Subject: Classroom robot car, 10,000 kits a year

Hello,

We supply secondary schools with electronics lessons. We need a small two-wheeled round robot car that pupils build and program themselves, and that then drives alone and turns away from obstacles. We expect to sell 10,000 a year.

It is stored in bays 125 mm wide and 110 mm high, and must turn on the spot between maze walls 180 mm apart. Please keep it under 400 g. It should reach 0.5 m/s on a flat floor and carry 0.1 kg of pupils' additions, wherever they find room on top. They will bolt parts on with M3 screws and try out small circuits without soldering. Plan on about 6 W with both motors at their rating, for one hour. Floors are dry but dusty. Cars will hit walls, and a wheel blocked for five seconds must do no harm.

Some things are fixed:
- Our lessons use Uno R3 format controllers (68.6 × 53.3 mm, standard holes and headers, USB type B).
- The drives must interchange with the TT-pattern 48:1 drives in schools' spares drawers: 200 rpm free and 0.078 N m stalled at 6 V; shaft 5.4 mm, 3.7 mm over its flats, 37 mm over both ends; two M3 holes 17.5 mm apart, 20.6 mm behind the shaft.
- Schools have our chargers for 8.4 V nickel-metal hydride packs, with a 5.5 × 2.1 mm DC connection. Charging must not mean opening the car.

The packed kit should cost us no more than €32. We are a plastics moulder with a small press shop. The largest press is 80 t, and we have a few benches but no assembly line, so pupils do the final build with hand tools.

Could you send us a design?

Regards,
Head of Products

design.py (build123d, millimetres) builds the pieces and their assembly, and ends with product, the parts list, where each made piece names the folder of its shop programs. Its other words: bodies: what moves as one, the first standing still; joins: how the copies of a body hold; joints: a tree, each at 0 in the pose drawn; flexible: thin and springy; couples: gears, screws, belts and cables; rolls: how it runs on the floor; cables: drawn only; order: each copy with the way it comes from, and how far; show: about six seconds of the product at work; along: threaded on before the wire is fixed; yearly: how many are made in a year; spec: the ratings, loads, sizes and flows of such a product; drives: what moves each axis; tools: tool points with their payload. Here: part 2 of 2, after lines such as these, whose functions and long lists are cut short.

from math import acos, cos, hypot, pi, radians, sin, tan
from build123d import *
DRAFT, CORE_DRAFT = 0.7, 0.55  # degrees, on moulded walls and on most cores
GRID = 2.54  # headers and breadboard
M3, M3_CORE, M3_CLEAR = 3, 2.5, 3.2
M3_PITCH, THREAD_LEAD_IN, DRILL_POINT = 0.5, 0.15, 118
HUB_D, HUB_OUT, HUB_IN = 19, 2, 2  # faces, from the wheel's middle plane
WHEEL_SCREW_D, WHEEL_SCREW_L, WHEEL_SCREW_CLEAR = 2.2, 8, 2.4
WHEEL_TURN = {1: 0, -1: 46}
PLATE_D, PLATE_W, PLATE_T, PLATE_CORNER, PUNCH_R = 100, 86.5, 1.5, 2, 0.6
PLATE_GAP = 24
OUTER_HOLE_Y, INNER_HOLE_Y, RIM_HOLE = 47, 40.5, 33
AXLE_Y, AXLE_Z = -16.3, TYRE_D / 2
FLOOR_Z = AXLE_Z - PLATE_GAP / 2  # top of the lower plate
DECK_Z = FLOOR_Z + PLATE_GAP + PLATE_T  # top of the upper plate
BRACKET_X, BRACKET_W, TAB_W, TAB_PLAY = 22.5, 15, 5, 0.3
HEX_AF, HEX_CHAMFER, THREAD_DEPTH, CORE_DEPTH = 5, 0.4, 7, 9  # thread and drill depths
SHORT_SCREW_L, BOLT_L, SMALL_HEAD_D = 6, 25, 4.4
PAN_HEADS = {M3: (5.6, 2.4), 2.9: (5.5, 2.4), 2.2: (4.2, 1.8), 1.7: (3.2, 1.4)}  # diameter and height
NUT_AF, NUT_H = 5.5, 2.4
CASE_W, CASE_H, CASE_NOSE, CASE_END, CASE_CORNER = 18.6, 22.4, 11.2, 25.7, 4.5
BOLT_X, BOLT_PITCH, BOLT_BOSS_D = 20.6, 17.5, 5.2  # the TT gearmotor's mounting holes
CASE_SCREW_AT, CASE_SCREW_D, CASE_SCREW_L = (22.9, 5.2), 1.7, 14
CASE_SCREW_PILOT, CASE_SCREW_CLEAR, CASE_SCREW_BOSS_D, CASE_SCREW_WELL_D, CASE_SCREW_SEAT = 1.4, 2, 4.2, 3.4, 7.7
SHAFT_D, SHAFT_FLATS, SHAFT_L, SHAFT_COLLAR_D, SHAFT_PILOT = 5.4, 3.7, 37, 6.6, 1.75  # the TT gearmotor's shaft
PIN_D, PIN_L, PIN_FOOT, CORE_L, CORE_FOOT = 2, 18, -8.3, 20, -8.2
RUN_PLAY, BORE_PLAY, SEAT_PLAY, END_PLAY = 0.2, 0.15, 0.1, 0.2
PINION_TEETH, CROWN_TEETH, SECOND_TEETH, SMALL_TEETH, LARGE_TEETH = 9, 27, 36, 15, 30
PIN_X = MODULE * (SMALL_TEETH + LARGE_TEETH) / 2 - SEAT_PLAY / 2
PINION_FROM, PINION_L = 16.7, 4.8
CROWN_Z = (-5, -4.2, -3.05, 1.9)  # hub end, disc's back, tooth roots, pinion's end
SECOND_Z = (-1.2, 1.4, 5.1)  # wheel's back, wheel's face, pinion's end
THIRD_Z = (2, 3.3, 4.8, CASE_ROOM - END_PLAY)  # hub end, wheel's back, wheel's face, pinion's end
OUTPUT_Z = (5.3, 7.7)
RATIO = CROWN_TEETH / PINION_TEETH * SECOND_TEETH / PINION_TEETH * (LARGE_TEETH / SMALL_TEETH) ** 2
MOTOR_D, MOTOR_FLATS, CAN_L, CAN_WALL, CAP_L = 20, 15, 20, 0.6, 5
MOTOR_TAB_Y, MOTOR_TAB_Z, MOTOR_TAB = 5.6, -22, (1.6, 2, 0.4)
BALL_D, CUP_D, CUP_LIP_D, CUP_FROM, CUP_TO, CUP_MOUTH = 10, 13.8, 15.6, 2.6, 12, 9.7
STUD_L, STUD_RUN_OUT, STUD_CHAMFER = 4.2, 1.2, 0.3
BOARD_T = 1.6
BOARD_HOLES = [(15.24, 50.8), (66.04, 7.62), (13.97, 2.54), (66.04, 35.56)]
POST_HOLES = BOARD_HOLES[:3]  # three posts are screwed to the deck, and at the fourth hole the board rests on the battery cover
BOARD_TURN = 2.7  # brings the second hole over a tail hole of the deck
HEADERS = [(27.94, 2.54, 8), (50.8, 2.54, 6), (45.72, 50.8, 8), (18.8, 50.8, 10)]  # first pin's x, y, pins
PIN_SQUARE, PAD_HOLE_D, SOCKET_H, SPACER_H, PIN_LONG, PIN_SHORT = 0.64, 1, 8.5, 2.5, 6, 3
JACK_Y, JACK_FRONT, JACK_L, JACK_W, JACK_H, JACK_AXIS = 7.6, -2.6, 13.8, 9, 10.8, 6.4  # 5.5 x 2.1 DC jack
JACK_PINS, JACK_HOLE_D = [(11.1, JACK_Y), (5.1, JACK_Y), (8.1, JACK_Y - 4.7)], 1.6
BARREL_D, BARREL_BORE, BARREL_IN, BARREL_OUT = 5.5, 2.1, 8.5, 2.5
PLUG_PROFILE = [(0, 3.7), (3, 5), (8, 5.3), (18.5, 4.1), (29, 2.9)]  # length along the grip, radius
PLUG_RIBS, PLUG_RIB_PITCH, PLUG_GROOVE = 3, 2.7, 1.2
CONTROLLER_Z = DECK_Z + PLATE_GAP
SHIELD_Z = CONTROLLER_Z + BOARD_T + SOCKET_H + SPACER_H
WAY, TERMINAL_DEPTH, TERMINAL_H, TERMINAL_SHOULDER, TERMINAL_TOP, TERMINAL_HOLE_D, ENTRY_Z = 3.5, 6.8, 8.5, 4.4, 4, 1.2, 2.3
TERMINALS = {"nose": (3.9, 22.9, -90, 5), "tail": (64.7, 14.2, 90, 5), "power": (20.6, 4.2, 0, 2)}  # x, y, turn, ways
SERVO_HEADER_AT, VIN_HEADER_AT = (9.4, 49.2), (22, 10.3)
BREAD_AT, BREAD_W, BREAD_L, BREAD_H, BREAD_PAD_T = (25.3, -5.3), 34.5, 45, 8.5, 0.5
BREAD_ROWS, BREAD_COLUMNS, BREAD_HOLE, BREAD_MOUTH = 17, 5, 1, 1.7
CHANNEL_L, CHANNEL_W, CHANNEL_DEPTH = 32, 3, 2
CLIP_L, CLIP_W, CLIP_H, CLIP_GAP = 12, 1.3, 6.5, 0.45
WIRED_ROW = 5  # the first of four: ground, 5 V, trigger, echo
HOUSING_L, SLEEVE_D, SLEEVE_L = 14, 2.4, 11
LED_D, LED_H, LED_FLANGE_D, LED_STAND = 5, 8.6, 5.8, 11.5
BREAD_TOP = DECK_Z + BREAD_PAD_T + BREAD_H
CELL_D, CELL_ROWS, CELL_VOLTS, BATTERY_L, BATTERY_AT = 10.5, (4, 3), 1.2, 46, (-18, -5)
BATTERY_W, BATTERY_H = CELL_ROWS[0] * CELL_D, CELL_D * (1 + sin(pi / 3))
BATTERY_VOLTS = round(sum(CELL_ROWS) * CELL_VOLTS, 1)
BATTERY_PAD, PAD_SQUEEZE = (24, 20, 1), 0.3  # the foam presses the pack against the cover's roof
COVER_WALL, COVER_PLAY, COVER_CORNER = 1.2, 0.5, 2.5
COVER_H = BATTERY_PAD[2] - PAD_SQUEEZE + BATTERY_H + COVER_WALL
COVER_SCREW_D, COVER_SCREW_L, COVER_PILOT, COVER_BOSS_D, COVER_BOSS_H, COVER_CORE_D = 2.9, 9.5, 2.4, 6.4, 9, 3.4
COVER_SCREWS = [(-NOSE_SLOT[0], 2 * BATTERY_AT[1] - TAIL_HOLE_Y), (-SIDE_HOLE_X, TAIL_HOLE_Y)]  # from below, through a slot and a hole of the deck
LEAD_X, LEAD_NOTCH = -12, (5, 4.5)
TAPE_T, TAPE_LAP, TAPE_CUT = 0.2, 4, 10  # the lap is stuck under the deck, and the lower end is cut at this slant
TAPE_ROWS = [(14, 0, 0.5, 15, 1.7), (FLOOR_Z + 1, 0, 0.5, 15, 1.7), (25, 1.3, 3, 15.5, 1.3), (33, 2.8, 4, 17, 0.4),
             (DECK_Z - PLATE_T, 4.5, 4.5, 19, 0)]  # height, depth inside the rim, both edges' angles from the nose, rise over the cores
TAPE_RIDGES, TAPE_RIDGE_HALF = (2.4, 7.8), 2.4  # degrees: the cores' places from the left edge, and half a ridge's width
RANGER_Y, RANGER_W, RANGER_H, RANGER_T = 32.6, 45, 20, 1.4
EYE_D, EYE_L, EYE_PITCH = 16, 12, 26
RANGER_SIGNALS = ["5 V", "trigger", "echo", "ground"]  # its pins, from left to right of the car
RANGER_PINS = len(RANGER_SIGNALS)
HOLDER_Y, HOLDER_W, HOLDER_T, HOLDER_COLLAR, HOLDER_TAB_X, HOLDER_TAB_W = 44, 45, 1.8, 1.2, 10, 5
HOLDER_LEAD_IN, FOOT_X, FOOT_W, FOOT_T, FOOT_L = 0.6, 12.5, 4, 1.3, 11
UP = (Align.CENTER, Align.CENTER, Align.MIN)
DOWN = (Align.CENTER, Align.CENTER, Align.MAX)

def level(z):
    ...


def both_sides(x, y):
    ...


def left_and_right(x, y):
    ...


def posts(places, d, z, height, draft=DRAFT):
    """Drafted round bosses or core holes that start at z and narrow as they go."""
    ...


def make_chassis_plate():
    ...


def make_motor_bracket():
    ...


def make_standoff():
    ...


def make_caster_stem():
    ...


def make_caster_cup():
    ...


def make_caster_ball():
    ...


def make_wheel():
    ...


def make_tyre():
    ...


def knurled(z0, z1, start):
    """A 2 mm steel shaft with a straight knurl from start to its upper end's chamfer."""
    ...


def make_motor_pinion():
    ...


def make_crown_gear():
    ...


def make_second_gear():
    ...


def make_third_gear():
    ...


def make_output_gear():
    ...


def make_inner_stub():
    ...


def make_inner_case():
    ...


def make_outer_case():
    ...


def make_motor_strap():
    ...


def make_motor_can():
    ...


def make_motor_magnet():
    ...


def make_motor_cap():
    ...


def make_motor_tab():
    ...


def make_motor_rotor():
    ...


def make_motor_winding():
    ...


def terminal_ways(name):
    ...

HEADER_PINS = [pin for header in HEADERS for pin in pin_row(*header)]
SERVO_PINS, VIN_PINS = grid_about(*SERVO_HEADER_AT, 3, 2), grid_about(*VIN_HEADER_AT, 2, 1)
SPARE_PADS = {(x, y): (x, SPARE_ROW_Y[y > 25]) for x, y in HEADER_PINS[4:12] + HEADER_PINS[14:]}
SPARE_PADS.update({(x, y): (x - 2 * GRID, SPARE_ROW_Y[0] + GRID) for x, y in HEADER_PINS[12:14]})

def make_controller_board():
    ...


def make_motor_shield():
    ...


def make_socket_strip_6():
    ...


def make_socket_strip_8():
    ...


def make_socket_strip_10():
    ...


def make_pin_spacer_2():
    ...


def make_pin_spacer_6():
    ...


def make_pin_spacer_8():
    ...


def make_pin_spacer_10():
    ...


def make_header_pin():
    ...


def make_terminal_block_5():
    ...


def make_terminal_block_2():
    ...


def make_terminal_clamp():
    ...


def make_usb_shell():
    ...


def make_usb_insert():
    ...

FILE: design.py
def make_dc_jack():
    face = Plane.YZ.offset(JACK_FRONT)
    with BuildPart() as jack:
        with Locations((JACK_FRONT, JACK_Y)):
            Box(3.5, JACK_W, JACK_H, align=(Align.MIN, Align.CENTER, Align.MIN))
        with BuildSketch(face):
            with Locations((JACK_Y, JACK_AXIS)):
                Circle(JACK_W / 2 - 0.4)
                Rectangle(JACK_W - 0.8, JACK_AXIS, align=(Align.CENTER, Align.MAX))
        extrude(amount=JACK_L)
        with Locations(JACK_PINS[2]):
            Box(2.4, 1.4, JACK_AXIS / 2, align=UP)
        add(posts(JACK_PINS, JACK_HOLE_D - 0.06, 0, -PIN_SHORT, 0))
        with BuildSketch(face):
            with Locations((JACK_Y, JACK_AXIS)):
                Circle(BARREL_D / 2 - 0.01)  # the side contact presses on the barrel
                Circle(BARREL_BORE / 2 - 0.05, mode=Mode.SUBTRACT)
        extrude(amount=BARREL_IN, mode=Mode.SUBTRACT)
        with Locations((JACK_FRONT, JACK_Y, JACK_AXIS)):
            Cylinder(BARREL_D / 2 + 0.4, 3, rotation=(0, 90, 0), mode=Mode.SUBTRACT)
    return jack.part


def make_plug_barrel():
    with BuildPart() as barrel:
        add(posts([(0, 0)], BARREL_D, 0, -BARREL_IN - BARREL_OUT, 0))
        chamfer(barrel.edges().sort_by(Axis.Z)[0], 0.4)
        Hole(BARREL_BORE / 2)
    return barrel.part


def make_plug_grip():
    relief_from = PLUG_PROFILE[-2][0]
    with BuildPart() as grip:
        with BuildSketch(Plane.XZ):
            with BuildLine():
                side = [(r, z) for z, r in PLUG_PROFILE]
                Spline(*side[:-1])
                Polyline(*side[-2:], (0, side[-1][1]), (0, 0), side[0])
            make_face()
            with Locations((PLUG_PROFILE[-2][1] + 0.1, relief_from)):
                Circle(0.4, mode=Mode.SUBTRACT)  # the seam ahead of the strain relief
        revolve(axis=Axis.Z)
        with BuildPart(mode=Mode.SUBTRACT):  # the strain relief's slots
            with Locations(*[(0, 0, relief_from + k * PLUG_RIB_PITCH) for k in range(1, PLUG_RIBS + 1)]):
                Cylinder(PLUG_PROFILE[2][1], PLUG_GROOVE)
            Box(1.4, 4 * PLUG_PROFILE[2][1], 2 * PLUG_PROFILE[-1][0], mode=Mode.SUBTRACT)
            Cylinder(2, PLUG_PROFILE[-1][0], align=UP, mode=Mode.SUBTRACT)
        for way in (0, 180):  # grip dots and a bar, above and below
            with Locations(*[(0, 0, 5 + k) for k in range(5)]), PolarLocations(PLUG_PROFILE[2][1] - 0.2, 6, way - 45, 90, endpoint=True):
                Box(0.8, 0.5, 0.5)
            with Locations((0, 0, 7)), PolarLocations(PLUG_PROFILE[2][1] - 0.2, 1, way):
                Box(0.9, 0.6, 4.6)
    return grip.part


# ---------------------------------------------------------------- breadboard, battery and ranger

def bread_hole(column, row):
    """Columns count from the channel outward, 1 to 5 on the right and -1 to -5 on the left."""
    return (column + (0.5 if column > 0 else -0.5)) * GRID, (row - (BREAD_ROWS - 1) / 2) * GRID


CLIP_PLACES = [bread_hole(side * (BREAD_COLUMNS + 1) // 2, row) for side in (1, -1) for row in range(BREAD_ROWS)]


def make_breadboard():
    with BuildPart() as funnel:
        with BuildSketch(level(BREAD_H)):
            Rectangle(BREAD_MOUTH, BREAD_MOUTH)
        with BuildSketch(level(CLIP_H)):
            Rectangle(BREAD_HOLE, BREAD_HOLE)
        loft()
    with BuildPart() as board:
        Box(BREAD_W, BREAD_L, BREAD_H, align=UP)
        chamfer(board.edges().group_by(Axis.Z)[-1] + board.edges().filter_by(Axis.Z), 0.3)
        with Locations((0, 0, BREAD_H)):
            Box(CHANNEL_W, CHANNEL_L, CHANNEL_DEPTH, align=DOWN, mode=Mode.SUBTRACT)
        add(posts(both_sides(0, (CHANNEL_L + BREAD_L) / 4), CHANNEL_W + 1, BREAD_H, -0.2, 0), mode=Mode.SUBTRACT)
        with Locations(*CLIP_PLACES):
            Box(CLIP_L, CLIP_W, CLIP_H, align=UP, mode=Mode.SUBTRACT)
        with Locations(*CLIP_PLACES), GridLocations(GRID, 0, BREAD_COLUMNS, 1):
            add(funnel.part, mode=Mode.SUBTRACT)
    return board.part


def make_contact_clip():
    with BuildPart() as clip:
        Box(CLIP_L, CLIP_W, CLIP_H, align=UP)
        with Locations((0, 0, 0.3)):
            Box(CLIP_L, CLIP_GAP, CLIP_H, align=UP, mode=Mode.SUBTRACT)
    return clip.part


def make_breadboard_pad():
    with BuildPart() as pad:
        Box(BREAD_W - 0.6, BREAD_L - 0.6, BREAD_PAD_T, align=UP)
    return pad.part


def make_jumper_plug():
    with BuildPart() as plug:
        Box(GRID - 0.06, GRID - 0.06, HOUSING_L, align=UP)
        Box(PIN_SQUARE, PIN_SQUARE, PIN_LONG, align=DOWN)
    return plug.part


def make_jumper_socket():
    with BuildPart() as socket:
        Box(GRID - 0.06, GRID - 0.06, HOUSING_L, align=UP)
        Box(PIN_SQUARE - 0.02, PIN_SQUARE - 0.02, PIN_LONG + 1, align=UP, mode=Mode.SUBTRACT)
    return socket.part


def make_jumper_tip():
    with BuildPart() as tip:
        with Locations((0, 0, 1)):
            Cylinder(SLEEVE_D / 2, SLEEVE_L, align=UP)
        chamfer(tip.edges().filter_by(GeomType.CIRCLE), 0.4)
        with Locations((0, 0, 1)):
            Box(PIN_SQUARE, PIN_SQUARE, PIN_LONG + 1, align=DOWN)
    return tip.part


def make_led_lens():
    with BuildPart() as lens:
        Cylinder(LED_D / 2, LED_H, align=UP)
        fillet(lens.edges().sort_by(Axis.Z)[-1], LED_D / 2 - 0.1)
        Cylinder(LED_FLANGE_D / 2, 1, align=UP)
        with GridLocations(0, GRID, 1, 2):
            add(make_led_leg(), mode=Mode.SUBTRACT)
    return lens.part


def make_led_leg():
    with BuildPart() as leg:
        with Locations((0, 0, LED_H / 2)):
            Box(0.5, PIN_SQUARE, LED_H / 2 + LED_STAND + PIN_LONG, align=DOWN)
            Box(0.5, GRID - 0.8, LED_H / 4, align=DOWN)  # the flag that is cast into the lens
    return leg.part


def make_battery():
    """The cells in their shrink sleeve; they lie along x."""
    lower, upper = ((count - 1) * CELL_D / 2 for count in CELL_ROWS)
    with BuildPart() as battery:
        with BuildSketch(Plane.YZ):
            Polygon((-lower, CELL_D / 2), (lower, CELL_D / 2), (upper, BATTERY_H - CELL_D / 2), (-upper, BATTERY_H - CELL_D / 2), align=None)
            offset(amount=CELL_D / 2)
        extrude(amount=BATTERY_L / 2, both=True)
        fillet(battery.faces().filter_by(Axis.X).edges(), 0.8)
    return battery.part


def make_battery_pad():
    with BuildPart() as pad:
        with BuildSketch():
            RectangleRounded(*BATTERY_PAD[:2], 2)
        extrude(amount=BATTERY_PAD[2])
    return pad.part


COVER_W, COVER_L = (size + 2 * (COVER_PLAY + COVER_WALL) for size in (BATTERY_L, BATTERY_W))
COVER_BOSSES = [(x - BATTERY_AT[0], y - BATTERY_AT[1]) for x, y in COVER_SCREWS]


def cover_block(inset):
    """The cover's outside (inset 0), or the room in it."""
    with BuildPart() as block:
        with BuildSketch():
            RectangleRounded(COVER_W - 2 * inset, COVER_L - 2 * inset, COVER_CORNER - inset)
        extrude(amount=COVER_H - inset, taper=DRAFT)
        fillet(block.edges().group_by(Axis.Z)[-1], 0.6 + COVER_WALL - inset)
    return block.part


def lead_notch():
    with BuildPart() as notch:
        with BuildSketch(Plane.XZ.offset(-COVER_L / 2)) as gap:
            with Locations((LEAD_X - BATTERY_AT[0], 0)):
                Trapezoid(*LEAD_NOTCH, 85, align=(Align.CENTER, Align.MIN))
            fillet(gap.vertices().group_by(Axis.Y)[-1], 1)
        extrude(amount=COVER_WALL + COVER_PLAY, both=True)
    return notch.part


def make_battery_cover():
    """Shuts the pack in on the deck, and keeps it off the controller's pins; the tail boss rises to carry that board's free corner."""
    nose, tail = COVER_BOSSES
    with BuildPart() as cover:
        add(cover_block(0))
        add(posts([nose], COVER_BOSS_D, 0, COVER_BOSS_H))
        add(posts([tail], COVER_BOSS_D, 0, PLATE_GAP))
        add(cover_block(COVER_WALL), mode=Mode.SUBTRACT)
        add(posts(COVER_BOSSES, COVER_PILOT, 0, COVER_BOSS_H, CORE_DRAFT), mode=Mode.SUBTRACT)
        add(posts([tail], COVER_CORE_D, PLATE_GAP, COVER_BOSS_H - PLATE_GAP), mode=Mode.SUBTRACT)
        chamfer(cover.edges().group_by(Axis.Z)[0].filter_by(lambda e: e.is_closed), 0.4)
        add(lead_notch(), mode=Mode.SUBTRACT)
    return cover.part


def tape_section(z, depth, start, end, rise):
    """Across the tape: it follows the plates' rim, and rides over both cores."""
    def run(out):
        angles = [(end - start) * k / 28 for k in range(29)]
        lifts = [rise * max(cos(min(abs(a - ridge) / TAPE_RIDGE_HALF, 1) * pi / 2) ** 2 for ridge in TAPE_RIDGES) for a in angles]
        return [Vector(0, depth - PLATE_D / 2 - lift - out).rotate(Axis.Z, start + a) for a, lift in zip(angles, lifts)]

    inside, outside = run(0.02), run(0.02 + TAPE_T)
    with BuildSketch(level(z)) as section:
        with BuildLine():
            Spline(*inside)
            Line(inside[-1], outside[-1])
            Spline(*outside[::-1])
            Line(outside[0], inside[0])
        make_face()
    return section.sketch


def make_tape():
    top, depth, start, end, _ = TAPE_ROWS[-1]
    right = Vector(0, -PLATE_D / 2, TAPE_ROWS[0][0] + TAPE_T).rotate(Axis.Z, TAPE_ROWS[0][3])
    with BuildPart() as tape:
        loft([tape_section(*row) for row in TAPE_ROWS], ruled=True)
        split(bisect_by=Plane(right, z_dir=Vector(0, 0, 1).rotate(Axis.Y, TAPE_CUT)))
        with BuildSketch(Plane.XZ.rotated((0, 0, start - 90))):
            with Locations((PLATE_D / 2 - depth + TAPE_T * 0.75, top)):
                Rectangle(TAPE_LAP, TAPE_T, align=(Align.MIN, Align.MAX))
        revolve(axis=Axis.Z, revolution_arc=end - start)
    return tape.part


def make_ranger_board():
    """Its z looks out of the tail, and its y points down."""
    with BuildPart() as ranger:
        Box(RANGER_W, RANGER_H, RANGER_T, align=UP)
        with GridLocations(RANGER_W - 4, RANGER_H - 3.5, 2, 2):
            Hole(0.9)
        with BuildSketch(level(RANGER_T)):
            with Locations((0, RANGER_H / 2 - 2.6)):
                SlotOverall(10, 4)  # crystal
        extrude(amount=3.3)
        with GridLocations(14, 0, 3, 1):
            Box(8.7, 4, 1.6, align=DOWN)  # chips
        with Locations((0, GRID / 2 - RANGER_H / 2, 0)):
            Box(RANGER_PINS * GRID, GRID, GRID, align=DOWN)
        with Locations((0, -(RANGER_H + PIN_LONG) / 2, -GRID / 2 - 0.05)), GridLocations(GRID, 0, RANGER_PINS, 1):
            Box(PIN_SQUARE, PIN_LONG, PIN_SQUARE)
    return ranger.part


def make_ranger_eye():
    with BuildPart() as eye:
        Cylinder(EYE_D / 2, EYE_L, align=UP)
        chamfer(eye.edges().sort_by(Axis.Z)[-1], 0.4)
        add(posts([(0, 0)], EYE_D - 3.4, EYE_L, -1, 0), mode=Mode.SUBTRACT)
    return eye.part


def make_ranger_holder():
    """Two collars on a web, whose four tabs stand in the plates' rim slots; two feet keep it upright until the deck is on."""
    eyes = left_and_right(EYE_PITCH / 2, 0)
    ring = HOLDER_W - EYE_PITCH
    with BuildPart() as tabs:
        Box(HOLDER_TAB_W, PLATE_GAP + 2 * PLATE_T - TAB_PLAY, HOLDER_T, align=UP)
        chamfer([e for e in tabs.faces().filter_by(Axis.Y).edges() if e.center().Z < 0.9 * HOLDER_T], HOLDER_LEAD_IN)
    with BuildPart() as holder:
        with BuildSketch() as web:
            Rectangle(EYE_PITCH + 4, PLATE_GAP - END_PLAY)
            with Locations((0, PLATE_GAP / 2)):
                Rectangle(NUT_AF + 3, 9, mode=Mode.SUBTRACT)  # clears the caster's nut
            fillet(web.vertices(), 0.3)
            with Locations(*eyes):
                Circle(ring / 2)
        extrude(amount=HOLDER_T)
        with GridLocations(2 * HOLDER_TAB_X, 0, 2, 1):
            add(tabs.part)
        add(posts(eyes, ring - 0.2, 0, -HOLDER_COLLAR))
        add(posts(eyes, EYE_D + RUN_PLAY, -HOLDER_COLLAR, HOLDER_COLLAR + HOLDER_T, 0), mode=Mode.SUBTRACT)
        chamfer(holder.edges().group_by(Axis.Z)[0].filter_by(lambda e: e.radius < EYE_D / 2 + RUN_PLAY), 0.3)
        with BuildSketch():
            with Locations(*left_and_right(FOOT_X, (PLATE_GAP - END_PLAY - FOOT_T) / 2)):
                Rectangle(FOOT_W, FOOT_T)
        extrude(amount=-FOOT_L, taper=CORE_DRAFT)
    return holder.part


# ---------------------------------------------------------------- fasteners (bought)

def pan_screw(d, length, pointed=False, head_d=None):
    across, high = head_d or PAN_HEADS[d][0], PAN_HEADS[d][1]
    point = (0.2, 0.8 * d) if pointed else (0.38 * d, 0.12 * d)
    with BuildPart() as screw:
        with BuildSketch(Plane.XZ) as section:
            Polygon((0, -length), (point[0], -length), (d / 2, point[1] - length), (d / 2, 0), (across / 2, 0), (across / 2, high), (0, high), align=None)
            fillet(section.vertices().group_by(Axis.Y)[-1].sort_by(Axis.X)[-1], 0.55 * high)
        revolve(axis=Axis.Z)
        with Locations((0, 0, high)), PolarLocations(0, 2, angular_range=180):
            Box(0.9 * d, 0.22 * d, high, mode=Mode.SUBTRACT)  # cross recess
    return screw.part


def make_short_screw():
    return pan_screw(M3, SHORT_SCREW_L)


def make_board_screw():
    return pan_screw(M3, SHORT_SCREW_L, head_d=SMALL_HEAD_D)  # the small head clears the socket strip


def make_motor_bolt():
    return pan_screw(M3, BOLT_L)


def make_wheel_screw():
    return pan_screw(WHEEL_SCREW_D, WHEEL_SCREW_L, pointed=True)


def make_case_screw():
    return pan_screw(CASE_SCREW_D, CASE_SCREW_L, pointed=True)


def make_cover_screw():
    return pan_screw(COVER_SCREW_D, COVER_SCREW_L, pointed=True)


def make_nut():
    with BuildPart() as nut:
        with BuildSketch():
            RegularPolygon(NUT_AF / 2, 6, major_radius=False)
        extrude(amount=NUT_H)
        with BuildSketch(Plane.XZ):
            Polygon((M3 / 2, 0), (NUT_AF / 2, 0), (NUT_AF / 2 + NUT_H / 2, NUT_H / 2), (NUT_AF / 2, NUT_H), (M3 / 2, NUT_H), align=None)
        revolve(axis=Axis.Z, mode=Mode.INTERSECT)
    return nut.part


def make_gear_pin():
    with BuildPart() as pin:
        Cylinder(PIN_D / 2, PIN_L, align=UP)
        chamfer(pin.edges().filter_by(GeomType.CIRCLE), 0.2)
    return pin.part


def make_shaft_core():
    return knurled(0, CORE_L, OUTPUT_Z[0] - CORE_FOOT)


# ---------------------------------------------------------------- places

SIDES = {1: "right", -1: "left"}
CASE_X = BRACKET_X + PLATE_T / 2 + CASE_W / 2
STANDOFFS = [(0, -OUTER_HOLE_Y), (0, INNER_HOLE_Y)]
FLIP = Rotation(180, 0, 0)


def spot(x=0, y=0, z=0, turn=0):
    return Location((x, y, z), (0, 0, turn))


def gearbox(side):
    return Plane((side * CASE_X, AXLE_Y, AXLE_Z), (0, 1, 0), (side, 0, 0)).location


def motor(side):
    return gearbox(side) * Plane((CASE_END, 0, 0), (0, 1, 0), (-1, 0, 0)).location


def train(side):
    """Each shaft's angle, with all teeth in mesh."""
    output, stage = WHEEL_TURN[side], LARGE_TEETH / SMALL_TEETH
    third = -stage * output
    second = stage * (180 / LARGE_TEETH - third)
    crown = -second * SECOND_TEETH / PINION_TEETH
    return {"output": output, "third": third, "second": second, "crown": crown, "rotor": -90 / PINION_TEETH - crown * CROWN_TEETH / PINION_TEETH}


def on_axle(side, shaft, z=0):
    return gearbox(side) * spot(z=z, turn=train(side)[shaft])


def on_pin(side, shaft):
    return gearbox(side) * spot(PIN_X, turn=train(side)[shaft])


def on_rotor(side, z=0, turn=0):
    return motor(side) * spot(z=z, turn=train(side)["rotor"] + turn)


def motor_tab(side, way):
    return motor(side) * Location((way * MOTOR_TAB_Y, MOTOR_FLATS / 2, MOTOR_TAB_Z), (-90, 0, 0))


def board(z):
    return spot(-RIM_HOLE, -RIM_HOLE, z, 90 + BOARD_TURN) * spot(-BOARD_HOLES[0][0], -BOARD_HOLES[0][1])


def header(z, count):
    """The middles of the headers that have so many pins."""
    return [board(z) * spot(x + (n - 1) * GRID / 2, y) for x, y, n in HEADERS if n == count]


def terminal(name):
    x, y, turn, _ = TERMINALS[name]
    return board(SHIELD_Z + BOARD_T) * spot(x, y, turn=turn)


def on_bread(column, row, z=0):
    return spot(*BREAD_AT, BREAD_TOP + z) * spot(*bread_hole(column, WIRED_ROW + row))


def tailward(y, x=0):
    return Location((x, y, AXLE_Z), (-90, 0, 0))


def ranger_pin(k):
    return spot((k - (RANGER_PINS - 1) / 2) * GRID, RANGER_Y - GRID / 2 - 0.05, AXLE_Z + RANGER_H / 2)


CONTROLLER_TOP = board(CONTROLLER_Z + BOARD_T)
PLUG = CONTROLLER_TOP * Location((JACK_FRONT - BARREL_OUT, JACK_Y, JACK_AXIS), (0, -90, 0))
BATTERY = spot(*BATTERY_AT, DECK_Z + BATTERY_PAD[2] - PAD_SQUEEZE)
SHIELD_TOP = board(SHIELD_Z + BOARD_T)
POSTS = [board(DECK_Z) * spot(x, y) for x, y in POST_HOLES]
CLAMPS = [SHIELD_TOP * spot(x, y, turn=TERMINALS[name][2]) for name in TERMINALS for x, y in terminal_ways(name)]

if __name__ == "__main__":
    plate, bracket, standoff, screw, nut = make_chassis_plate(), make_motor_bracket(), make_standoff(), make_short_screw(), make_nut()
    wheel, tyre, wheel_screw = make_wheel(), make_tyre(), make_wheel_screw()
    inner_case, outer_case, strap, case_screw, bolt = make_inner_case(), make_outer_case(), make_motor_strap(), make_case_screw(), make_motor_bolt()
    pinion, crown, second, third, output = make_motor_pinion(), make_crown_gear(), make_second_gear(), make_third_gear(), make_output_gear()
    stub, core, gear_pin = make_inner_stub(), make_shaft_core(), make_gear_pin()
    can, cap, magnet, tab, rotor, winding = make_motor_can(), make_motor_cap(), make_motor_magnet(), make_motor_tab(), make_motor_rotor(), make_motor_winding()
    board_screw, strip_8, spacer_8, header_pin = make_board_screw(), make_socket_strip_8(), make_pin_spacer_8(), make_header_pin()
    block_5, clamp, clip, eye = make_terminal_block_5(), make_terminal_clamp(), make_contact_clip(), make_ranger_eye()
    jumper_plug, jumper_socket, jumper_tip, led_leg = make_jumper_plug(), make_jumper_socket(), make_jumper_tip(), make_led_leg()
    cover_screw, bolt_places = make_cover_screw(), both_sides(BOLT_X, BOLT_PITCH / 2)

    assembly = Compound(children=[
        spot(z=FLOOR_Z - PLATE_T) * plate,  # Chassis plate-1
        spot(z=DECK_Z - PLATE_T) * plate,  # Chassis plate-2
        *[spot(x, y, FLOOR_Z) * standoff for x, y in STANDOFFS],  # Standoff
        *[post * spot(turn=90) * standoff for post in POSTS],  # Standoff
        *[spot(x, y, FLOOR_Z - PLATE_T) * FLIP * screw for x, y in STANDOFFS],  # Short screw
        *[spot(x, y, DECK_Z) * screw for x, y in STANDOFFS],  # Short screw
        *[post * spot(z=-PLATE_T) * FLIP * screw for post in POSTS],  # Short screw
        *[gearbox(s) * spot(BOLT_X, z=-CASE_W / 2 - PLATE_T) * bracket for s in SIDES],  # Motor bracket
        *[gearbox(s) * spot(x, y, -CASE_W / 2 - PLATE_T) * FLIP * bolt for s in SIDES for x, y in bolt_places],  # Motor bolt
        *[gearbox(s) * spot(x, y, CASE_W / 2) * nut for s in SIDES for x, y in bolt_places],  # Nut
        *[gearbox(s) * inner_case for s in SIDES],  # Inner case
        *[gearbox(s) * outer_case for s in SIDES],  # Outer case
        *[gearbox(s) * spot(x, y, CASE_SCREW_SEAT) * case_screw for s in SIDES for x, y in both_sides(*CASE_SCREW_AT)],  # Case screw
        *[gearbox(s) * strap for s in SIDES],  # Motor strap
        *[gearbox(s) * spot(PIN_X, z=PIN_FOOT) * gear_pin for s in SIDES],  # Gear pin
        *[on_pin(s, "crown") * crown for s in SIDES],  # Crown gear
        *[on_axle(s, "second") * second for s in SIDES],  # Second gear
        *[on_pin(s, "third") * third for s in SIDES],  # Third gear
        *[on_axle(s, "output") * output for s in SIDES],  # Output gear
        *[on_axle(s, "output") * stub for s in SIDES],  # Inner stub
        *[on_axle(s, "output", CORE_FOOT) * core for s in SIDES],  # Shaft core
        *[on_axle(s, "output", SHAFT_L / 2) * wheel for s in SIDES],  # Wheel
        *[on_axle(s, "output", SHAFT_L / 2) * tyre for s in SIDES],  # Tyre
        *[on_axle(s, "output", SHAFT_L / 2 + HUB_OUT) * wheel_screw for s in SIDES],  # Wheel screw
        *[motor(s) * can for s in SIDES],  # Motor can
        *[motor(s) * cap for s in SIDES],  # Motor cap
        *[motor(s) * spot(turn=turn) * magnet for s in SIDES for turn in (0, 180)],  # Motor magnet
        *[motor_tab(s, way) * tab for s in SIDES for way in (1, -1)],  # Motor tab
        *[on_rotor(s) * rotor for s in SIDES],  # Motor rotor
        *[on_rotor(s, turn=turn) * winding for s in SIDES for turn in (0, 120, 240)],  # Motor winding
        *[on_rotor(s, CASE_END - PINION_FROM - PINION_L) * pinion for s in SIDES],  # Motor pinion
        spot(0, OUTER_HOLE_Y) * make_caster_stem(),  # Caster stem-1
        spot(0, OUTER_HOLE_Y) * make_caster_cup(),  # Caster cup-1
        spot(0, OUTER_HOLE_Y, BALL_D / 2) * make_caster_ball(),  # Caster ball-1
        spot(0, OUTER_HOLE_Y, FLOOR_Z) * nut,  # Nut-5
        spot(*BATTERY_AT, DECK_Z) * make_battery_pad(),  # Battery pad-1
        BATTERY * make_battery(),  # Battery-1
        spot(*BATTERY_AT, DECK_Z) * make_battery_cover(),  # Battery cover-1
        *[spot(x, y, DECK_Z - PLATE_T) * FLIP * cover_screw for x, y in COVER_SCREWS],  # Cover screw
        spot() * make_tape(),  # Tape-1
        tailward(HOLDER_Y) * make_ranger_holder(),  # Ranger holder-1
        tailward(RANGER_Y) * make_ranger_board(),  # Ranger board-1
        *[tailward(RANGER_Y + RANGER_T, s * EYE_PITCH / 2) * eye for s in SIDES],  # Ranger eye
        *[ranger_pin(k) * jumper_socket for k in range(RANGER_PINS)],  # Jumper socket
        board(CONTROLLER_Z) * make_controller_board(),  # Controller board-1
        *[CONTROLLER_TOP * spot(x, y) * board_screw for x, y in POST_HOLES],  # Board screw
        CONTROLLER_TOP * make_usb_shell(),  # USB shell-1
        CONTROLLER_TOP * make_usb_insert(),  # USB insert-1
        CONTROLLER_TOP * make_dc_jack(),  # DC jack-1
        PLUG * make_plug_barrel(),  # Plug barrel-1
        PLUG * make_plug_grip(),  # Plug grip-1
        header(CONTROLLER_Z + BOARD_T, 6)[0] * make_socket_strip_6(),  # Socket strip 6-1
        *[place * strip_8 for place in header(CONTROLLER_Z + BOARD_T, 8)],  # Socket strip 8
        header(CONTROLLER_Z + BOARD_T, 10)[0] * make_socket_strip_10(),  # Socket strip 10-1
        board(SHIELD_Z) * make_motor_shield(),  # Motor shield-1
        header(SHIELD_Z, 6)[0] * make_pin_spacer_6(),  # Pin spacer 6-1
        *[place * spacer_8 for place in header(SHIELD_Z, 8)],  # Pin spacer 8
        header(SHIELD_Z, 10)[0] * make_pin_spacer_10(),  # Pin spacer 10-1
        *[board(SHIELD_Z) * spot(x, y) * header_pin for x, y in HEADER_PINS],  # Header pin
        *[SHIELD_TOP * spot(x, y) * FLIP * header_pin for x, y in VIN_PINS],  # Header pin
        SHIELD_TOP * spot(*VIN_HEADER_AT) * FLIP * make_pin_spacer_2(),  # Pin spacer 2-1
        *[terminal(name) * block_5 for name in ("nose", "tail")],  # Terminal block 5
        terminal("power") * make_terminal_block_2(),  # Terminal block 2-1
        *[place * clamp for place in CLAMPS],  # Terminal clamp
        spot(*BREAD_AT, DECK_Z) * make_breadboard_pad(),  # Breadboard pad-1
        spot(*BREAD_AT, DECK_Z + BREAD_PAD_T) * make_breadboard(),  # Breadboard-1
        *[spot(*BREAD_AT, DECK_Z + BREAD_PAD_T) * spot(x, y) * clip for x, y in CLIP_PLACES],  # Contact clip
        *[on_bread(1, row) * jumper_tip for row in range(RANGER_PINS)],  # Jumper tip
        *[on_bread(2, row) * jumper_plug for row in range(RANGER_PINS)],  # Jumper plug
        on_bread(BREAD_COLUMNS, 0.5, LED_STAND) * make_led_lens(),  # LED-1
        *[on_bread(BREAD_COLUMNS, row, LED_STAND) * led_leg for row in (0, 1)],  # LED leg
    ])


# ---------------------------------------------------------------- product

def where(place, x=0, y=0, z=0):
    return [round(v, 2) for v in (place * spot(x, y, z)).position]


def heading(place, x=0, y=0, z=0):
    return [round(v, 4) for v in (place * spot(x, y, z)).position - place.position]


def copies(name, first, last=None):
    return [f"{name}-{k}" for k in range(first, (last or first) + 1)]


def put(names, way=None, travel=30):
    step = {"put": [names] if isinstance(names, str) else names}
    return {**step, "from": list(way), "travel": travel} if way else step


def wire(d, colour, start, end, way):
    """A wire between two (place, heading) ends, through the points of its way."""
    points = [start[0], *way, end[0]]
    headings = [start[1], *[[round(v, 3) for v in (Vector(*b) - Vector(*a)).normalized()] for a, b in zip(points, points[2:])], end[1]]
    return {"d": d, "finish": f"{colour} plastic", "through": [["frame", list(p), list(h)] for p, h in zip(points, headings)]}


ABOVE, BELOW, NOSE, TAIL = (0, 0, 1), (0, 0, -1), (0, -1, 0), (0, 1, 0)
MOTOR_WIRE_D, JUMPER_D, LEAD_D = 1.7, 1.3, 1.6
RED, ORANGE, YELLOW, BROWN, BLACK = "#e0303c", "#f0684a", "#e6c832", "#6e5238", "#1c1c1e"


def from_terminal(k):
    return where(CLAMPS[k], z=ENTRY_Z), heading(CLAMPS[k], y=-1)


def to_motor(side, upper):
    return where(motor_tab(side, side if upper else -side), z=1), (side * 0.6, 0.8, 0)


def from_bread(column, row):
    return where(on_bread(column, row), z=HOUSING_L if column == 2 else SLEEVE_L + 1), ABOVE


def to_shield(pin):
    return where(board(SHIELD_Z), *SPARE_PADS[HEADER_PINS[pin]]), ABOVE

def to_ranger(signal):
    return where(ranger_pin(RANGER_SIGNALS.index(signal)), z=HOUSING_L), BELOW


def from_plug(side):
    return where(PLUG, y=side * LEAD_D / 2, z=PLUG_PROFILE[-1][0]), heading(PLUG, z=1)


def to_battery(side):
    return where(BATTERY, LEAD_X - BATTERY_AT[0] + side * LEAD_D / 2, BATTERY_W / 2 - 1, CELL_D / 5), NOSE


def drive_steps(k, side):
    out, back = (side, 0, 0), (-side, 0, 0)
    motor_parts = [f"Motor can-{k}", f"Motor cap-{k}", f"Motor rotor-{k}", *copies("Motor magnet", 2 * k - 1, 2 * k), *copies("Motor tab", 2 * k - 1, 2 * k),
                   *copies("Motor winding", 3 * k - 2, 3 * k)]
    return [{"group": f"shaft {k}", "steps": [put(f"Output gear-{k}"), put(f"Shaft core-{k}", back)]},
            {"group": f"motor {k}", "steps": [put(motor_parts), put(f"Motor pinion-{k}", NOSE, 10)]},
            {"group": f"drive {k}", "steps": [
                put(f"Inner case-{k}"), *[put(f"{name}-{k}", out) for name in ("Inner stub", "Gear pin", "Crown gear", "Second gear", "Third gear")],
                put(f"@shaft {k}", out), put(f"Outer case-{k}", out),
                put(copies("Case screw", 2 * k - 1, 2 * k), out), put(f"@motor {k}", TAIL), put(f"Motor strap-{k}", TAIL), put(f"Motor bracket-{k}", back),
                put(copies("Motor bolt", 2 * k - 1, 2 * k), back), put(copies("Nut", 2 * k - 1, 2 * k), out)]},
            {"group": f"wheel {k}", "steps": [put(f"Wheel-{k}"), put(f"Tyre-{k}", out, 12)]}]


def hinge(name, place):
    return {"name": name, "type": "hinge", "on": "frame", "moves": name, "at": where(place), "axis": heading(place, z=1)}


def moulded(folder, material, finish):
    return {"folder": folder, "material": material, "finish": finish}


def bought(name, finish, material, grams):
    return {"bought": name, "finish": finish, "material": material, "grams": grams}


def m3(male, z0, z1):
    return {"male": male, "d": M3, "pitch": M3_PITCH, "from": [0, 0, z0], "to": [0, 0, z1]}


DRIVES = list(enumerate(SIDES.items(), 1))
STRIPS = [("8-1", 8), ("6-1", 6), ("8-2", 8), ("10-1", 10)]  # in the order of HEADERS
STRIP_OF_PIN = [name for name, count in STRIPS for _ in range(count)]
PINS_OF = {name: [f"Header pin-{k}" for k, strip in enumerate(STRIP_OF_PIN, 1) if strip == name] for name, _ in STRIPS}
JUMPER_PINS = copies("Header pin", len(HEADER_PINS) + 1, len(HEADER_PINS + VIN_PINS))
CLAMPS_OF = {"Terminal block 5-1": copies("Terminal clamp", 1, 5), "Terminal block 5-2": copies("Terminal clamp", 6, 10), "Terminal block 2-1": copies("Terminal clamp", 11, 12)}
MOTOR, BREADBOARD, RANGER = "130 brushed DC motor 6 V 0.4 A, knurled shaft", "solderless breadboard, 170 points in spring clips", "HC-SR04 ultrasonic ranger 5 V 15 mA"
PIN_STRIP, TERMINAL, USB = "pin header 2.54 mm 3 A", "screw terminal block 3.5 mm 6 A", "USB type B socket"
LEAD, LAMP = "twin lead 3 A with moulded 5.5 x 2.1 DC plug", "LED 5 mm clear, 5 V 12 mA, with built-in resistor"
MOTOR_RPM, STALL_TORQUE = 9600, 0.078  # the motor free at 6 V; N m at the wheel
MOTOR_VOLTS, FREE_AMPS, RATED_AMPS, STALL_AMPS = 6, 0.15, 0.4, 1.5
PWM_DUTY = 0.8  # gives the motors their 6 V
ANODISED = "#222224 anodised"
BLUE, WHITE, CASE_YELLOW, GEAR_WHITE = "#2a82d2 plastic", "#f4f0f0 plastic", "#ecd23c plastic", "#f0eee6 plastic"

product = {
    "name": "Turtle car, a two-wheeled round robot",
    "yearly": 10000,
    "pieces": {
        "Chassis plate": {"folder": "chassis_plate", "material": "aluminium 5052-H32", "finish": ANODISED},
        "Motor bracket": {"folder": "motor_bracket", "material": "aluminium 5052-H32", "finish": ANODISED},
        "Standoff": {"folder": "standoff", "material": "brass C360", "finish": "brass", "threads": [m3(False, 0, THREAD_DEPTH), m3(False, PLATE_GAP, PLATE_GAP - THREAD_DEPTH)]},
        "Caster stem": {"folder": "caster_stem", "material": "brass C360", "finish": "brass", "threads": [m3(True, FLOOR_Z - PLATE_T + STUD_RUN_OUT, FLOOR_Z - PLATE_T + STUD_L)]},
        "Caster cup": moulded("caster_cup", "acetal (POM)", GEAR_WHITE),
        "Wheel": moulded("wheel", "ABS", "black plastic"),
        "Tyre": moulded("tyre", "rubber NR", "black rubber"),
        "Inner case": moulded("inner_case", "ABS", CASE_YELLOW),
        "Outer case": moulded("outer_case", "ABS", CASE_YELLOW),
        "Motor strap": {**moulded("motor_strap", "TPU", "clear"), "flexible": True},
        "Motor pinion": moulded("motor_pinion", "acetal (POM)", GEAR_WHITE),
        "Crown gear": moulded("crown_gear", "PA6", GEAR_WHITE),
        "Second gear": moulded("second_gear", "acetal (POM)", GEAR_WHITE),
        "Third gear": moulded("third_gear", "PA6", GEAR_WHITE),
        "Output gear": moulded("output_gear", "acetal (POM)", GEAR_WHITE),
        "Inner stub": moulded("inner_stub", "acetal (POM)", GEAR_WHITE),
        "Ranger holder": moulded("ranger_holder", "ABS", "black plastic"),
        "Battery cover": moulded("battery_cover", "ABS", "black plastic"),
        "Battery pad": {"folder": "battery_pad", "material": "foam", "finish": "grey foam"},
        "Controller board": {"folder": "controller_board", "material": "FR4", "finish": "#14648c plastic"},
        "Motor shield": {"folder": "motor_shield", "material": "FR4", "finish": "#283c78 plastic"},
        "Short screw": {"bought": f"ISO7045 M3x{SHORT_SCREW_L}"},
        "Motor bolt": {"bought": f"ISO7045 M3x{BOLT_L}"},
        "Board screw": {**bought(f"small-head screw M3x{SHORT_SCREW_L}, cross recess", "nickel", "steel", 0.5), "threads": [m3(True, 0, -SHORT_SCREW_L)]},
        "Nut": {"bought": "ISO4032 M3"},
        "Wheel screw": {"bought": f"TAPPING {WHEEL_SCREW_D}x{WHEEL_SCREW_L}"},
        "Case screw": {"bought": f"TAPPING {CASE_SCREW_D}x{CASE_SCREW_L}"},
        "Cover screw": {"bought": f"TAPPING {COVER_SCREW_D}x{COVER_SCREW_L}"},
        "Gear pin": {"bought": f"ISO2338 {PIN_D}x{PIN_L}"},
        "Shaft core": bought(f"hardened pin {PIN_D} x {CORE_L}, knurled at one end", "steel", "steel", 0.5),
        "Caster ball": bought(f"nylon ball {BALL_D} mm", GEAR_WHITE, "PA6", 0.6),
        "Motor can": bought(MOTOR, "zinc steel", "steel", 6),
        "Motor cap": bought(MOTOR, "black plastic", "PA6", 1.2),
        "Motor magnet": bought(MOTOR, "dark grey paint", "ferrite", 2),
        "Motor tab": bought(MOTOR, "tin", "brass", 0.02),
        "Motor rotor": bought(MOTOR, "steel", "steel", 4.5),
        "Motor winding": bought(MOTOR, "copper", "copper", 0.6),
        "Battery": bought(f"NiMH battery pack {BATTERY_VOLTS} V 800 mAh, seven cells with a resettable fuse in a shrink sleeve", "#2a2a2c plastic", "steel", 88),
        "Plug barrel": bought(LEAD, "nickel", "brass", 1.2),
        "Plug grip": bought(LEAD, "#303032 plastic", "PVC", 3),
        "Tape": {**bought("PVC insulating tape, 12 mm", "black plastic", "PVC", 0.1), "flexible": True},
        "Ranger board": bought(RANGER, "#2050a0 paint", "FR4", 4.5),
        "Ranger eye": bought(RANGER, "aluminium", "aluminium", 2),
        "USB shell": bought(USB, "nickel", "brass", 2),
        "USB insert": bought(USB, WHITE, "PBT-GF30", 1.3),
        "DC jack": bought("DC jack 5.5 x 2.1, 5 A", "black plastic", "PBT-GF30", 1.4),
        **{f"Socket strip {n}": bought(f"socket header 1 x {n}, 2.54 mm 3 A", "black plastic", "PBT-GF30", 0.08 * n) for n in (6, 8, 10)},
        **{f"Pin spacer {n}": bought(PIN_STRIP, "black plastic", "PBT-GF30", 0.02 * n) for n in (2, 6, 8, 10)},
        "Header pin": bought(PIN_STRIP, "tin", "brass", 0.04),
        **{f"Terminal block {n}": bought(TERMINAL, BLUE, "PA6", 0.2 * n) for n in (2, 5)},
        "Terminal clamp": bought(TERMINAL, "nickel", "brass", 0.35),
        "Breadboard": bought(BREADBOARD, WHITE, "ABS", 8),
        "Contact clip": {**bought(BREADBOARD, "nickel", "phosphor bronze", 0.14), "flexible": True},
        "Breadboard pad": bought(BREADBOARD, WHITE, "foam", 0.3),
        "Jumper tip": bought("jumper wire's moulded pin", "black plastic", "brass", 0.15),
        "Jumper plug": bought("jumper wire's 2.54 mm pin housing", "black plastic", "brass", 0.15),
        "Jumper socket": bought("jumper wire's 2.54 mm socket housing", "black plastic", "brass", 0.15),
        "LED": bought(LAMP, "clear", "epoxy", 0.2),
        "LED leg": bought(LAMP, "tin", "steel", 0.05),
    },
    "bodies": {
        "frame": ["Chassis plate-1"],
        **{f"{name} {body}": [f"{piece}-{k}" for piece in pieces] + (copies("Motor winding", 3 * k - 2, 3 * k) if body == "rotor" else [])
           for k, (_, name) in DRIVES for body, pieces in (
               ("wheel", ["Output gear", "Inner stub", "Shaft core", "Wheel", "Tyre", "Wheel screw"]), ("third gear", ["Third gear"]),
               ("second gear", ["Second gear"]), ("crown gear", ["Crown gear"]), ("rotor", ["Motor rotor", "Motor pinion"]))},
        "caster": ["Caster ball-1"],
    },
    "joins": [
        # The stub is a push fit, and the tyre is stretched over the rim's bead
        *[[f"{a}-{k}", f"{b}-{k}", how] for k in (1, 2) for a, b, how in (
            ("Shaft core", "Inner stub", "press"), ("Shaft core", "Output gear", "press"), ("Motor pinion", "Motor rotor", "press"), ("Wheel", "Output gear", "press"),
            ("Motor strap", "Inner case", "snap"), ("Motor strap", "Outer case", "snap"), ("Tyre", "Wheel", "snap"))],
        ["Caster cup-1", "Caster stem-1", "overmould"], ["Caster ball-1", "Caster cup-1", "snap"],
        *[[name, "Ranger holder-1", "glue"] for name in copies("Ranger eye", 1, 2)],
        # Pads and tape are self-adhesive
        ["Battery pad-1", "Chassis plate-2", "glue"], *[["Tape-1", name, "glue"] for name in copies("Chassis plate", 1, 2)],
        ["Breadboard pad-1", "Chassis plate-2", "glue"],
        *[[name, "Controller board-1", "solder"] for name in ["USB shell-1", "DC jack-1", *[f"Socket strip {strip}" for strip, _ in STRIPS]]],
        *[[name, "Motor shield-1", "solder"] for name in copies("Header pin", 1, len(HEADER_PINS + VIN_PINS)) + copies("Terminal clamp", 1, len(CLAMPS))],
        *[[pin, "Pin spacer 2-1", "press"] for pin in JUMPER_PINS],  # a header's pins come pressed into its spacer
        # A terminal's clamps come latched in its block
        *[[name, block, "press"] for block, names in CLAMPS_OF.items() for name in names],
        ["Plug barrel-1", "DC jack-1", "press"],
        *[[pin, f"Socket strip {strip}", "press"] for strip, pins in PINS_OF.items() for pin in pins],
        *[[name, "Ranger board-1", "press"] for name in copies("Jumper socket", 1, RANGER_PINS)],
        *[[f"Contact clip-{WIRED_ROW + row + 1}", f"{name}-{row + 1}", "clamp"] for name, rows in (("Jumper tip", RANGER_PINS), ("Jumper plug", RANGER_PINS), ("LED leg", 2))
          for row in range(rows)],
    ],
    "joints": [
        *[hinge(f"{name} {body}", place) for side, name in SIDES.items() for body, place in (
            ("wheel", gearbox(side)), ("third gear", gearbox(side) * spot(PIN_X, z=THIRD_Z[2])), ("second gear", gearbox(side) * spot(z=SECOND_Z[1])),
            ("crown gear", gearbox(side) * spot(PIN_X, z=CROWN_Z[2])), ("rotor", motor(side)))],
        {"name": "caster", "type": "ball", "on": "frame", "moves": "caster", "at": [0, OUTER_HOLE_Y, BALL_D / 2], "axis": [1, 0, 0]},
    ],
    "couples": [{"follows": f"{name} {follows}", "drive": f"{name} {drive}", "ratio": ratio, "between": [f"{a}-{k}", f"{b}-{k}"]}
                for k, (_, name) in DRIVES for follows, drive, ratio, a, b in (
                    ("third gear", "wheel", -LARGE_TEETH / SMALL_TEETH, "Third gear", "Output gear"),
                    ("second gear", "third gear", -LARGE_TEETH / SMALL_TEETH, "Second gear", "Third gear"),
                    ("crown gear", "second gear", -SECOND_TEETH / PINION_TEETH, "Crown gear", "Second gear"),
                    ("rotor", "crown gear", -CROWN_TEETH / PINION_TEETH, "Motor pinion", "Crown gear"))],
    # At 6 V a gearmotor runs 200 rpm free on 0.15 A and stalls on 1.5 A; it is rated at 0.4 A.
    # The car comes without firmware: its user's program sets the PWM, and has to ramp the speed at about 0.7 m/s2
    "drives": [{"joint": f"{name} wheel", "by": [f"Motor can-{k}", f"Motor rotor-{k}"], "rated": round(STALL_TORQUE * (RATED_AMPS - FREE_AMPS) / (STALL_AMPS - FREE_AMPS), 3),
                "peak": STALL_TORQUE, "speed": MOTOR_RPM * 6 / RATIO, "brake": False} for k, (_, name) in DRIVES],
    "tools": [{"on": "Chassis plate-2", "at": [0, 0, DECK_Z], "payload_kg": 0.1}],
    "rolls": {"along": [0, 1, 0], "wheels": [["right wheel", "Tyre-1"], ["left wheel", "Tyre-2"], ["caster.turn", "Caster ball-1"]]},
    # Rails
    #   battery 8.4 V (7.7 nearly empty), 0.5 ohm with lead and fuse: twin lead, plug, 5 A jack, resettable fuse, 3 A diode, VIN. Pulling the plug cuts everything.
    #     0.74 A at the motors' rating, 1.8 A with one wheel blocked at full PWM, 3 A with both; the fuse holds 1.5 A (1.1 A when warm) and opens from 3 A.
    # motor rail 7.6 V: VIN pin, a copper link under the shield's bare VIN header, both TB6612 (1.2 A, 3 A peak a bridge).
    #     A PWM of 80% gives the motors 6 V. At full PWM one blocked motor gets its 1.5 A, and two get 1.4 A each.
    #     The power terminal joins this rail through the shield's reverse-polarity MOSFET; with the link cut, it feeds the rail alone.
    #   5 V, 0.1 A: the controller's regulator; processor, USB bridge, PCA9685, ranger and LED. It stays over 4.7 V with both wheels blocked on a nearly empty pack.
    # Loads and inputs
    #   right motor: bridge M1, nose terminal 1 and 2, red and black pair through the deck's centre slot; 0.4 A, 1.5 A stalled.
    #   left motor: bridge M2, nose terminal 4 and 5, red and black pair round the deck's edge; likewise.
    #   ranger: ground, 5 V, trigger (A0) and echo (A1) by four jumpers, soldered under the shield, to the breadboard, and on by the ribbon.
    #   LED: across the breadboard's ground and 5 V rows; it shows that the power is on.
    "cables": [
        wire(MOTOR_WIRE_D, RED, from_terminal(0), to_motor(1, True),
             [(-11, -51, 84), (-10, -58, 80), (-10.5, -59.5, 68), (-10, -54, 56.5), (-4, -47, 51.5), (1.5, -39.5, 50), (9, -35.5, 49.5),
              (15.5, -40, 47), (12.5, -47, 45), (4.5, -45, 45), (1, -38, 46), (0, -32, 44.3), (0.3, -26.5, 40.3), (6, -19, 38.5), (14.5, -9, 38),
              (15, 12, 38.5), (18.5, 24, 36.5)]),
        wire(MOTOR_WIRE_D, BLACK, from_terminal(1), to_motor(1, False),
             [(-7.5, -49.5, 84), (-7.5, -55, 79), (-9, -55.5, 69), (-12.5, -50, 55), (-8, -44, 48.5), (-1.5, -35, 50), (7.5, -34, 48),
              (15.5, -37, 47), (17.5, -44.5, 45), (11, -49, 45.5), (5, -45.5, 48), (5.5, -39.5, 47), (9.7, -35, 44.6), (10, -29, 41),
              (11.5, -19, 39.5), (16.5, -7, 39.5), (17, 9, 36), (17.5, 19, 27.5)]),
        wire(MOTOR_WIRE_D, RED, from_terminal(3), to_motor(-1, True),
             [(-0.5, -49, 84), (2, -54.5, 80), (1.5, -55.5, 72), (-6, -52, 60), (-17, -51, 49.5), (-26, -53, 43), (-27.5, -53, 36), (-22, -52, 31),
              (-11.5, -47, 28.5), (-8, -39, 30.5), (-10, -30, 36), (-14.5, -18, 39), (-15, 12, 38.5), (-18.5, 24, 36.5)]),
        wire(MOTOR_WIRE_D, BLACK, from_terminal(4), to_motor(-1, False),
             [(3, -50, 85.5), (2, -56.5, 81.5), (-1, -56, 73), (-7.5, -49, 57.5), (-14.5, -51.5, 47.5), (-21.5, -55, 43.5), (-22, -57.5, 37.5),
              (-17, -56, 32), (-9.5, -49, 26.5), (-8, -39, 26.5), (-13.5, -30, 34), (-17, -18, 38), (-17, 9, 36), (-17.5, 19, 27.5)]),
        wire(LEAD_D, BLACK, from_plug(1), to_battery(1),
             [(12.5, -85, 73.5), (14, -87.5, 68), (15, -87, 59), (14.5, -84, 46), (12, -77.5, 23), (8.5, -70, 12.5), (5, -62, 9.5), (3, -54.5, 10.5),
              (2.6, -50.9, 15.5), (2.6, -50.7, 19), (3.7, -48.7, 23.3), (5, -43.5, 25.5), (5, -30, 23), (2, 0, 19.5), (-6, 17, 23), (-10.5, 26.5, 33),
              (-11.2, 27.5, 41), (-11.2, 23, 46)]),
        wire(LEAD_D, BLACK, from_plug(-1), to_battery(-1),
             [(14.2, -85, 73.5), (15.7, -87, 68), (16.5, -85.5, 59), (15, -80, 44), (13.3, -71.5, 24), (11.5, -62, 13), (8.8, -54.3, 11),
              (7.3, -50.4, 15.5), (7.3, -50.2, 19), (8.2, -48, 23.3), (8.3, -43, 25.5), (7, -30, 23), (4, 0, 19.5), (-6, 19.5, 22), (-12, 27, 32.5),
              (-12.8, 27.5, 41), (-12.8, 23, 46)]),
        wire(JUMPER_D, ORANGE, from_bread(1, 0), to_shield(6),
             [(31, -12.5, 69.5), (37, -12, 73.5), (40.5, -9, 79.5), (41, -5, 86), (36.5, -1, 90.5), (29.5, 1, 89.5), (23, 2, 82), (19, 3, 75.5),
              (13.5, 2.5, 73.5), (10.5, -0.5, 75)]),
        wire(JUMPER_D, ORANGE, from_bread(1, 1), to_shield(4),
             [(27.5, -11.5, 68.5), (23, -15, 73), (18.5, -20, 76), (13, -21, 76), (10, -17.5, 76), (10, -11.5, 75.5)]),
        wire(JUMPER_D, BLACK, from_bread(1, 2), to_shield(8),
             [(27.5, -6.5, 68.5), (22.5, -1, 71), (18.5, 1.5, 72), (12.5, 2, 71.5), (9.5, 3, 74.5)]),
        wire(JUMPER_D, BLACK, from_bread(1, 3), to_shield(9),
             [(30, -5, 69), (36, -3, 74), (41.5, 0, 80.5), (42.5, 4, 89), (38.5, 7, 93.5), (31, 8, 93), (23, 7, 87), (19.5, 3, 78), (14, 2, 75),
              (10.5, 4.5, 75.5)]),
        wire(JUMPER_D, BROWN, from_bread(2, 0), to_ranger("ground"),
             [(28, -16.5, 71), (22.5, -19, 67), (20.5, -18.5, 59.5), (14, -18.5, 55.5), (9, -15.5, 55), (9, -9.5, 56.5), (14, -6.5, 58),
              (17.5, -2.5, 57.5), (15.5, 5, 57.5), (13, 13, 57), (12.5, 21.5, 58), (8.5, 27.5, 60), (4.6, 30.6, 59)]),
        wire(JUMPER_D, RED, from_bread(2, 1), to_ranger("5 V"),
             [(28.5, -11, 70.5), (23, -12, 69), (19, -14, 62.5), (14, -17, 58), (9.2, -14.5, 57.5), (9, -8.5, 58.5), (13.5, -5, 60),
              (17.5, -1.5, 59), (17, 5.5, 58.5), (13, 13, 58.5), (12, 21.5, 60), (4.5, 26.5, 62.5), (-2.6, 29.8, 60)]),
        wire(JUMPER_D, ORANGE, from_bread(2, 2), to_ranger("trigger"),
             [(27, -9.5, 71), (21, -11, 66.5), (20, -13.5, 58), (14.5, -15.5, 54.5), (10.7, -12.5, 57), (11, -8.5, 60.5), (16, -6, 61),
              (18.5, -1.5, 60.5), (15, 5, 59.5), (13, 13, 60), (12.3, 21.5, 61.5), (6, 27.5, 63), (-0.2, 30.2, 60)]),
        wire(JUMPER_D, YELLOW, from_bread(2, 3), to_ranger("echo"),
             [(27, -8, 71), (20.5, -9, 66), (19, -10.5, 58.5), (15, -14, 56.5), (11.5, -13, 59.5), (11.5, -9, 62.5), (15.5, -6.5, 63), (17.5, -2.5, 61.5),
              (15.5, 5, 61), (13.5, 13, 61.5), (13.3, 22, 62.5), (7.5, 28.7, 63), (2.2, 30.7, 60)]),
    ],
    # Wheels and boards come off from outside; the drives, the ranger and the battery come out once the deck is unscrewed.
    # The motor bolts go in dry, at 0.1 N m (13 MPa on the case): thread-locker would crack the ABS. Each gear train takes a dab of grease.
    # The wires go in with their parts, and the caster's cup is moulded on its stem
    "order": [
        *[step for k, (side, _) in DRIVES for step in drive_steps(k, side)],
        {"group": "caster", "steps": [put("Caster stem-1"), put("Caster cup-1", BELOW, 10), put("Caster ball-1", BELOW, 12)]},
        {"group": "ranger", "steps": [put(["Ranger board-1", *copies("Ranger eye", 1, 2)]), put("Ranger holder-1", TAIL, 15)]},
        {"group": "deck", "steps": [put("Chassis plate-2"), put(copies("Standoff", 3, 5), ABOVE), put(copies("Short screw", 5, 7), BELOW),
                                    *[put(name, ABOVE) for name in ("Battery pad-1", "Battery-1", "Battery cover-1")], put(copies("Cover screw", 1, 2), BELOW)]},
        {"group": "controller", "steps": [put("Controller board-1"), put(["USB shell-1", "USB insert-1"], ABOVE), put("DC jack-1", ABOVE),
                                          put([f"Socket strip {strip}" for strip, _ in STRIPS], ABOVE)]},
        {"group": "shield", "steps": [put("Motor shield-1"), *[put([f"Pin spacer {strip}", *pins], BELOW) for strip, pins in PINS_OF.items()],
                                      *[put([block, *names], ABOVE) for block, names in CLAMPS_OF.items()],
                                      put(["Pin spacer 2-1", *JUMPER_PINS], ABOVE)]},
        put("Chassis plate-1"), put(copies("Standoff", 1, 2), ABOVE), put(copies("Short screw", 1, 2), BELOW), put("@caster", BELOW), put("Nut-5", ABOVE),
        put("@drive 1", ABOVE, 40), put("@drive 2", ABOVE, 40), put("@ranger", ABOVE, 40),
        put("@deck", ABOVE, 40), put(copies("Short screw", 3, 4), ABOVE),
        *[step for k, (side, _) in DRIVES for step in (put(f"@wheel {k}", (side, 0, 0)), put(f"Wheel screw-{k}", (side, 0, 0)))],
        put(["Breadboard-1", "Breadboard pad-1", *copies("Contact clip", 1, len(CLIP_PLACES))], ABOVE, 40),
        *[put(name, ABOVE) for name in copies("Jumper socket", 1, RANGER_PINS)],
        put("@controller", ABOVE, 40), put(copies("Board screw", 1, 3), ABOVE), put("@shield", ABOVE),
        *[put(name, ABOVE, 40) for name in copies("Jumper tip", 1, RANGER_PINS) + copies("Jumper plug", 1, RANGER_PINS)],
        put(["LED-1", *copies("LED leg", 1, 2)], ABOVE, 40), put("Tape-1", NOSE, 15),
        put(["Plug barrel-1", "Plug grip-1"], heading(PLUG, z=1)),
    ],
    "show": [{"light": True, "seconds": 0.5}, {"move": {"roll": 190}, "seconds": 2}, {"move": {"roll": 60}, "seconds": 1.5}, {"move": {"roll": 280}, "seconds": 2}],
    "spec": {"grams": 300,
             "volts": BATTERY_VOLTS, "watts": 6, "run_hours": 1,  # with both motors at their rating; about twice as long on a flat floor
             "loads": [{"joint": f"{name} wheel", "newton_metres": STALL_TORQUE} for name in SIDES.values()]},
}
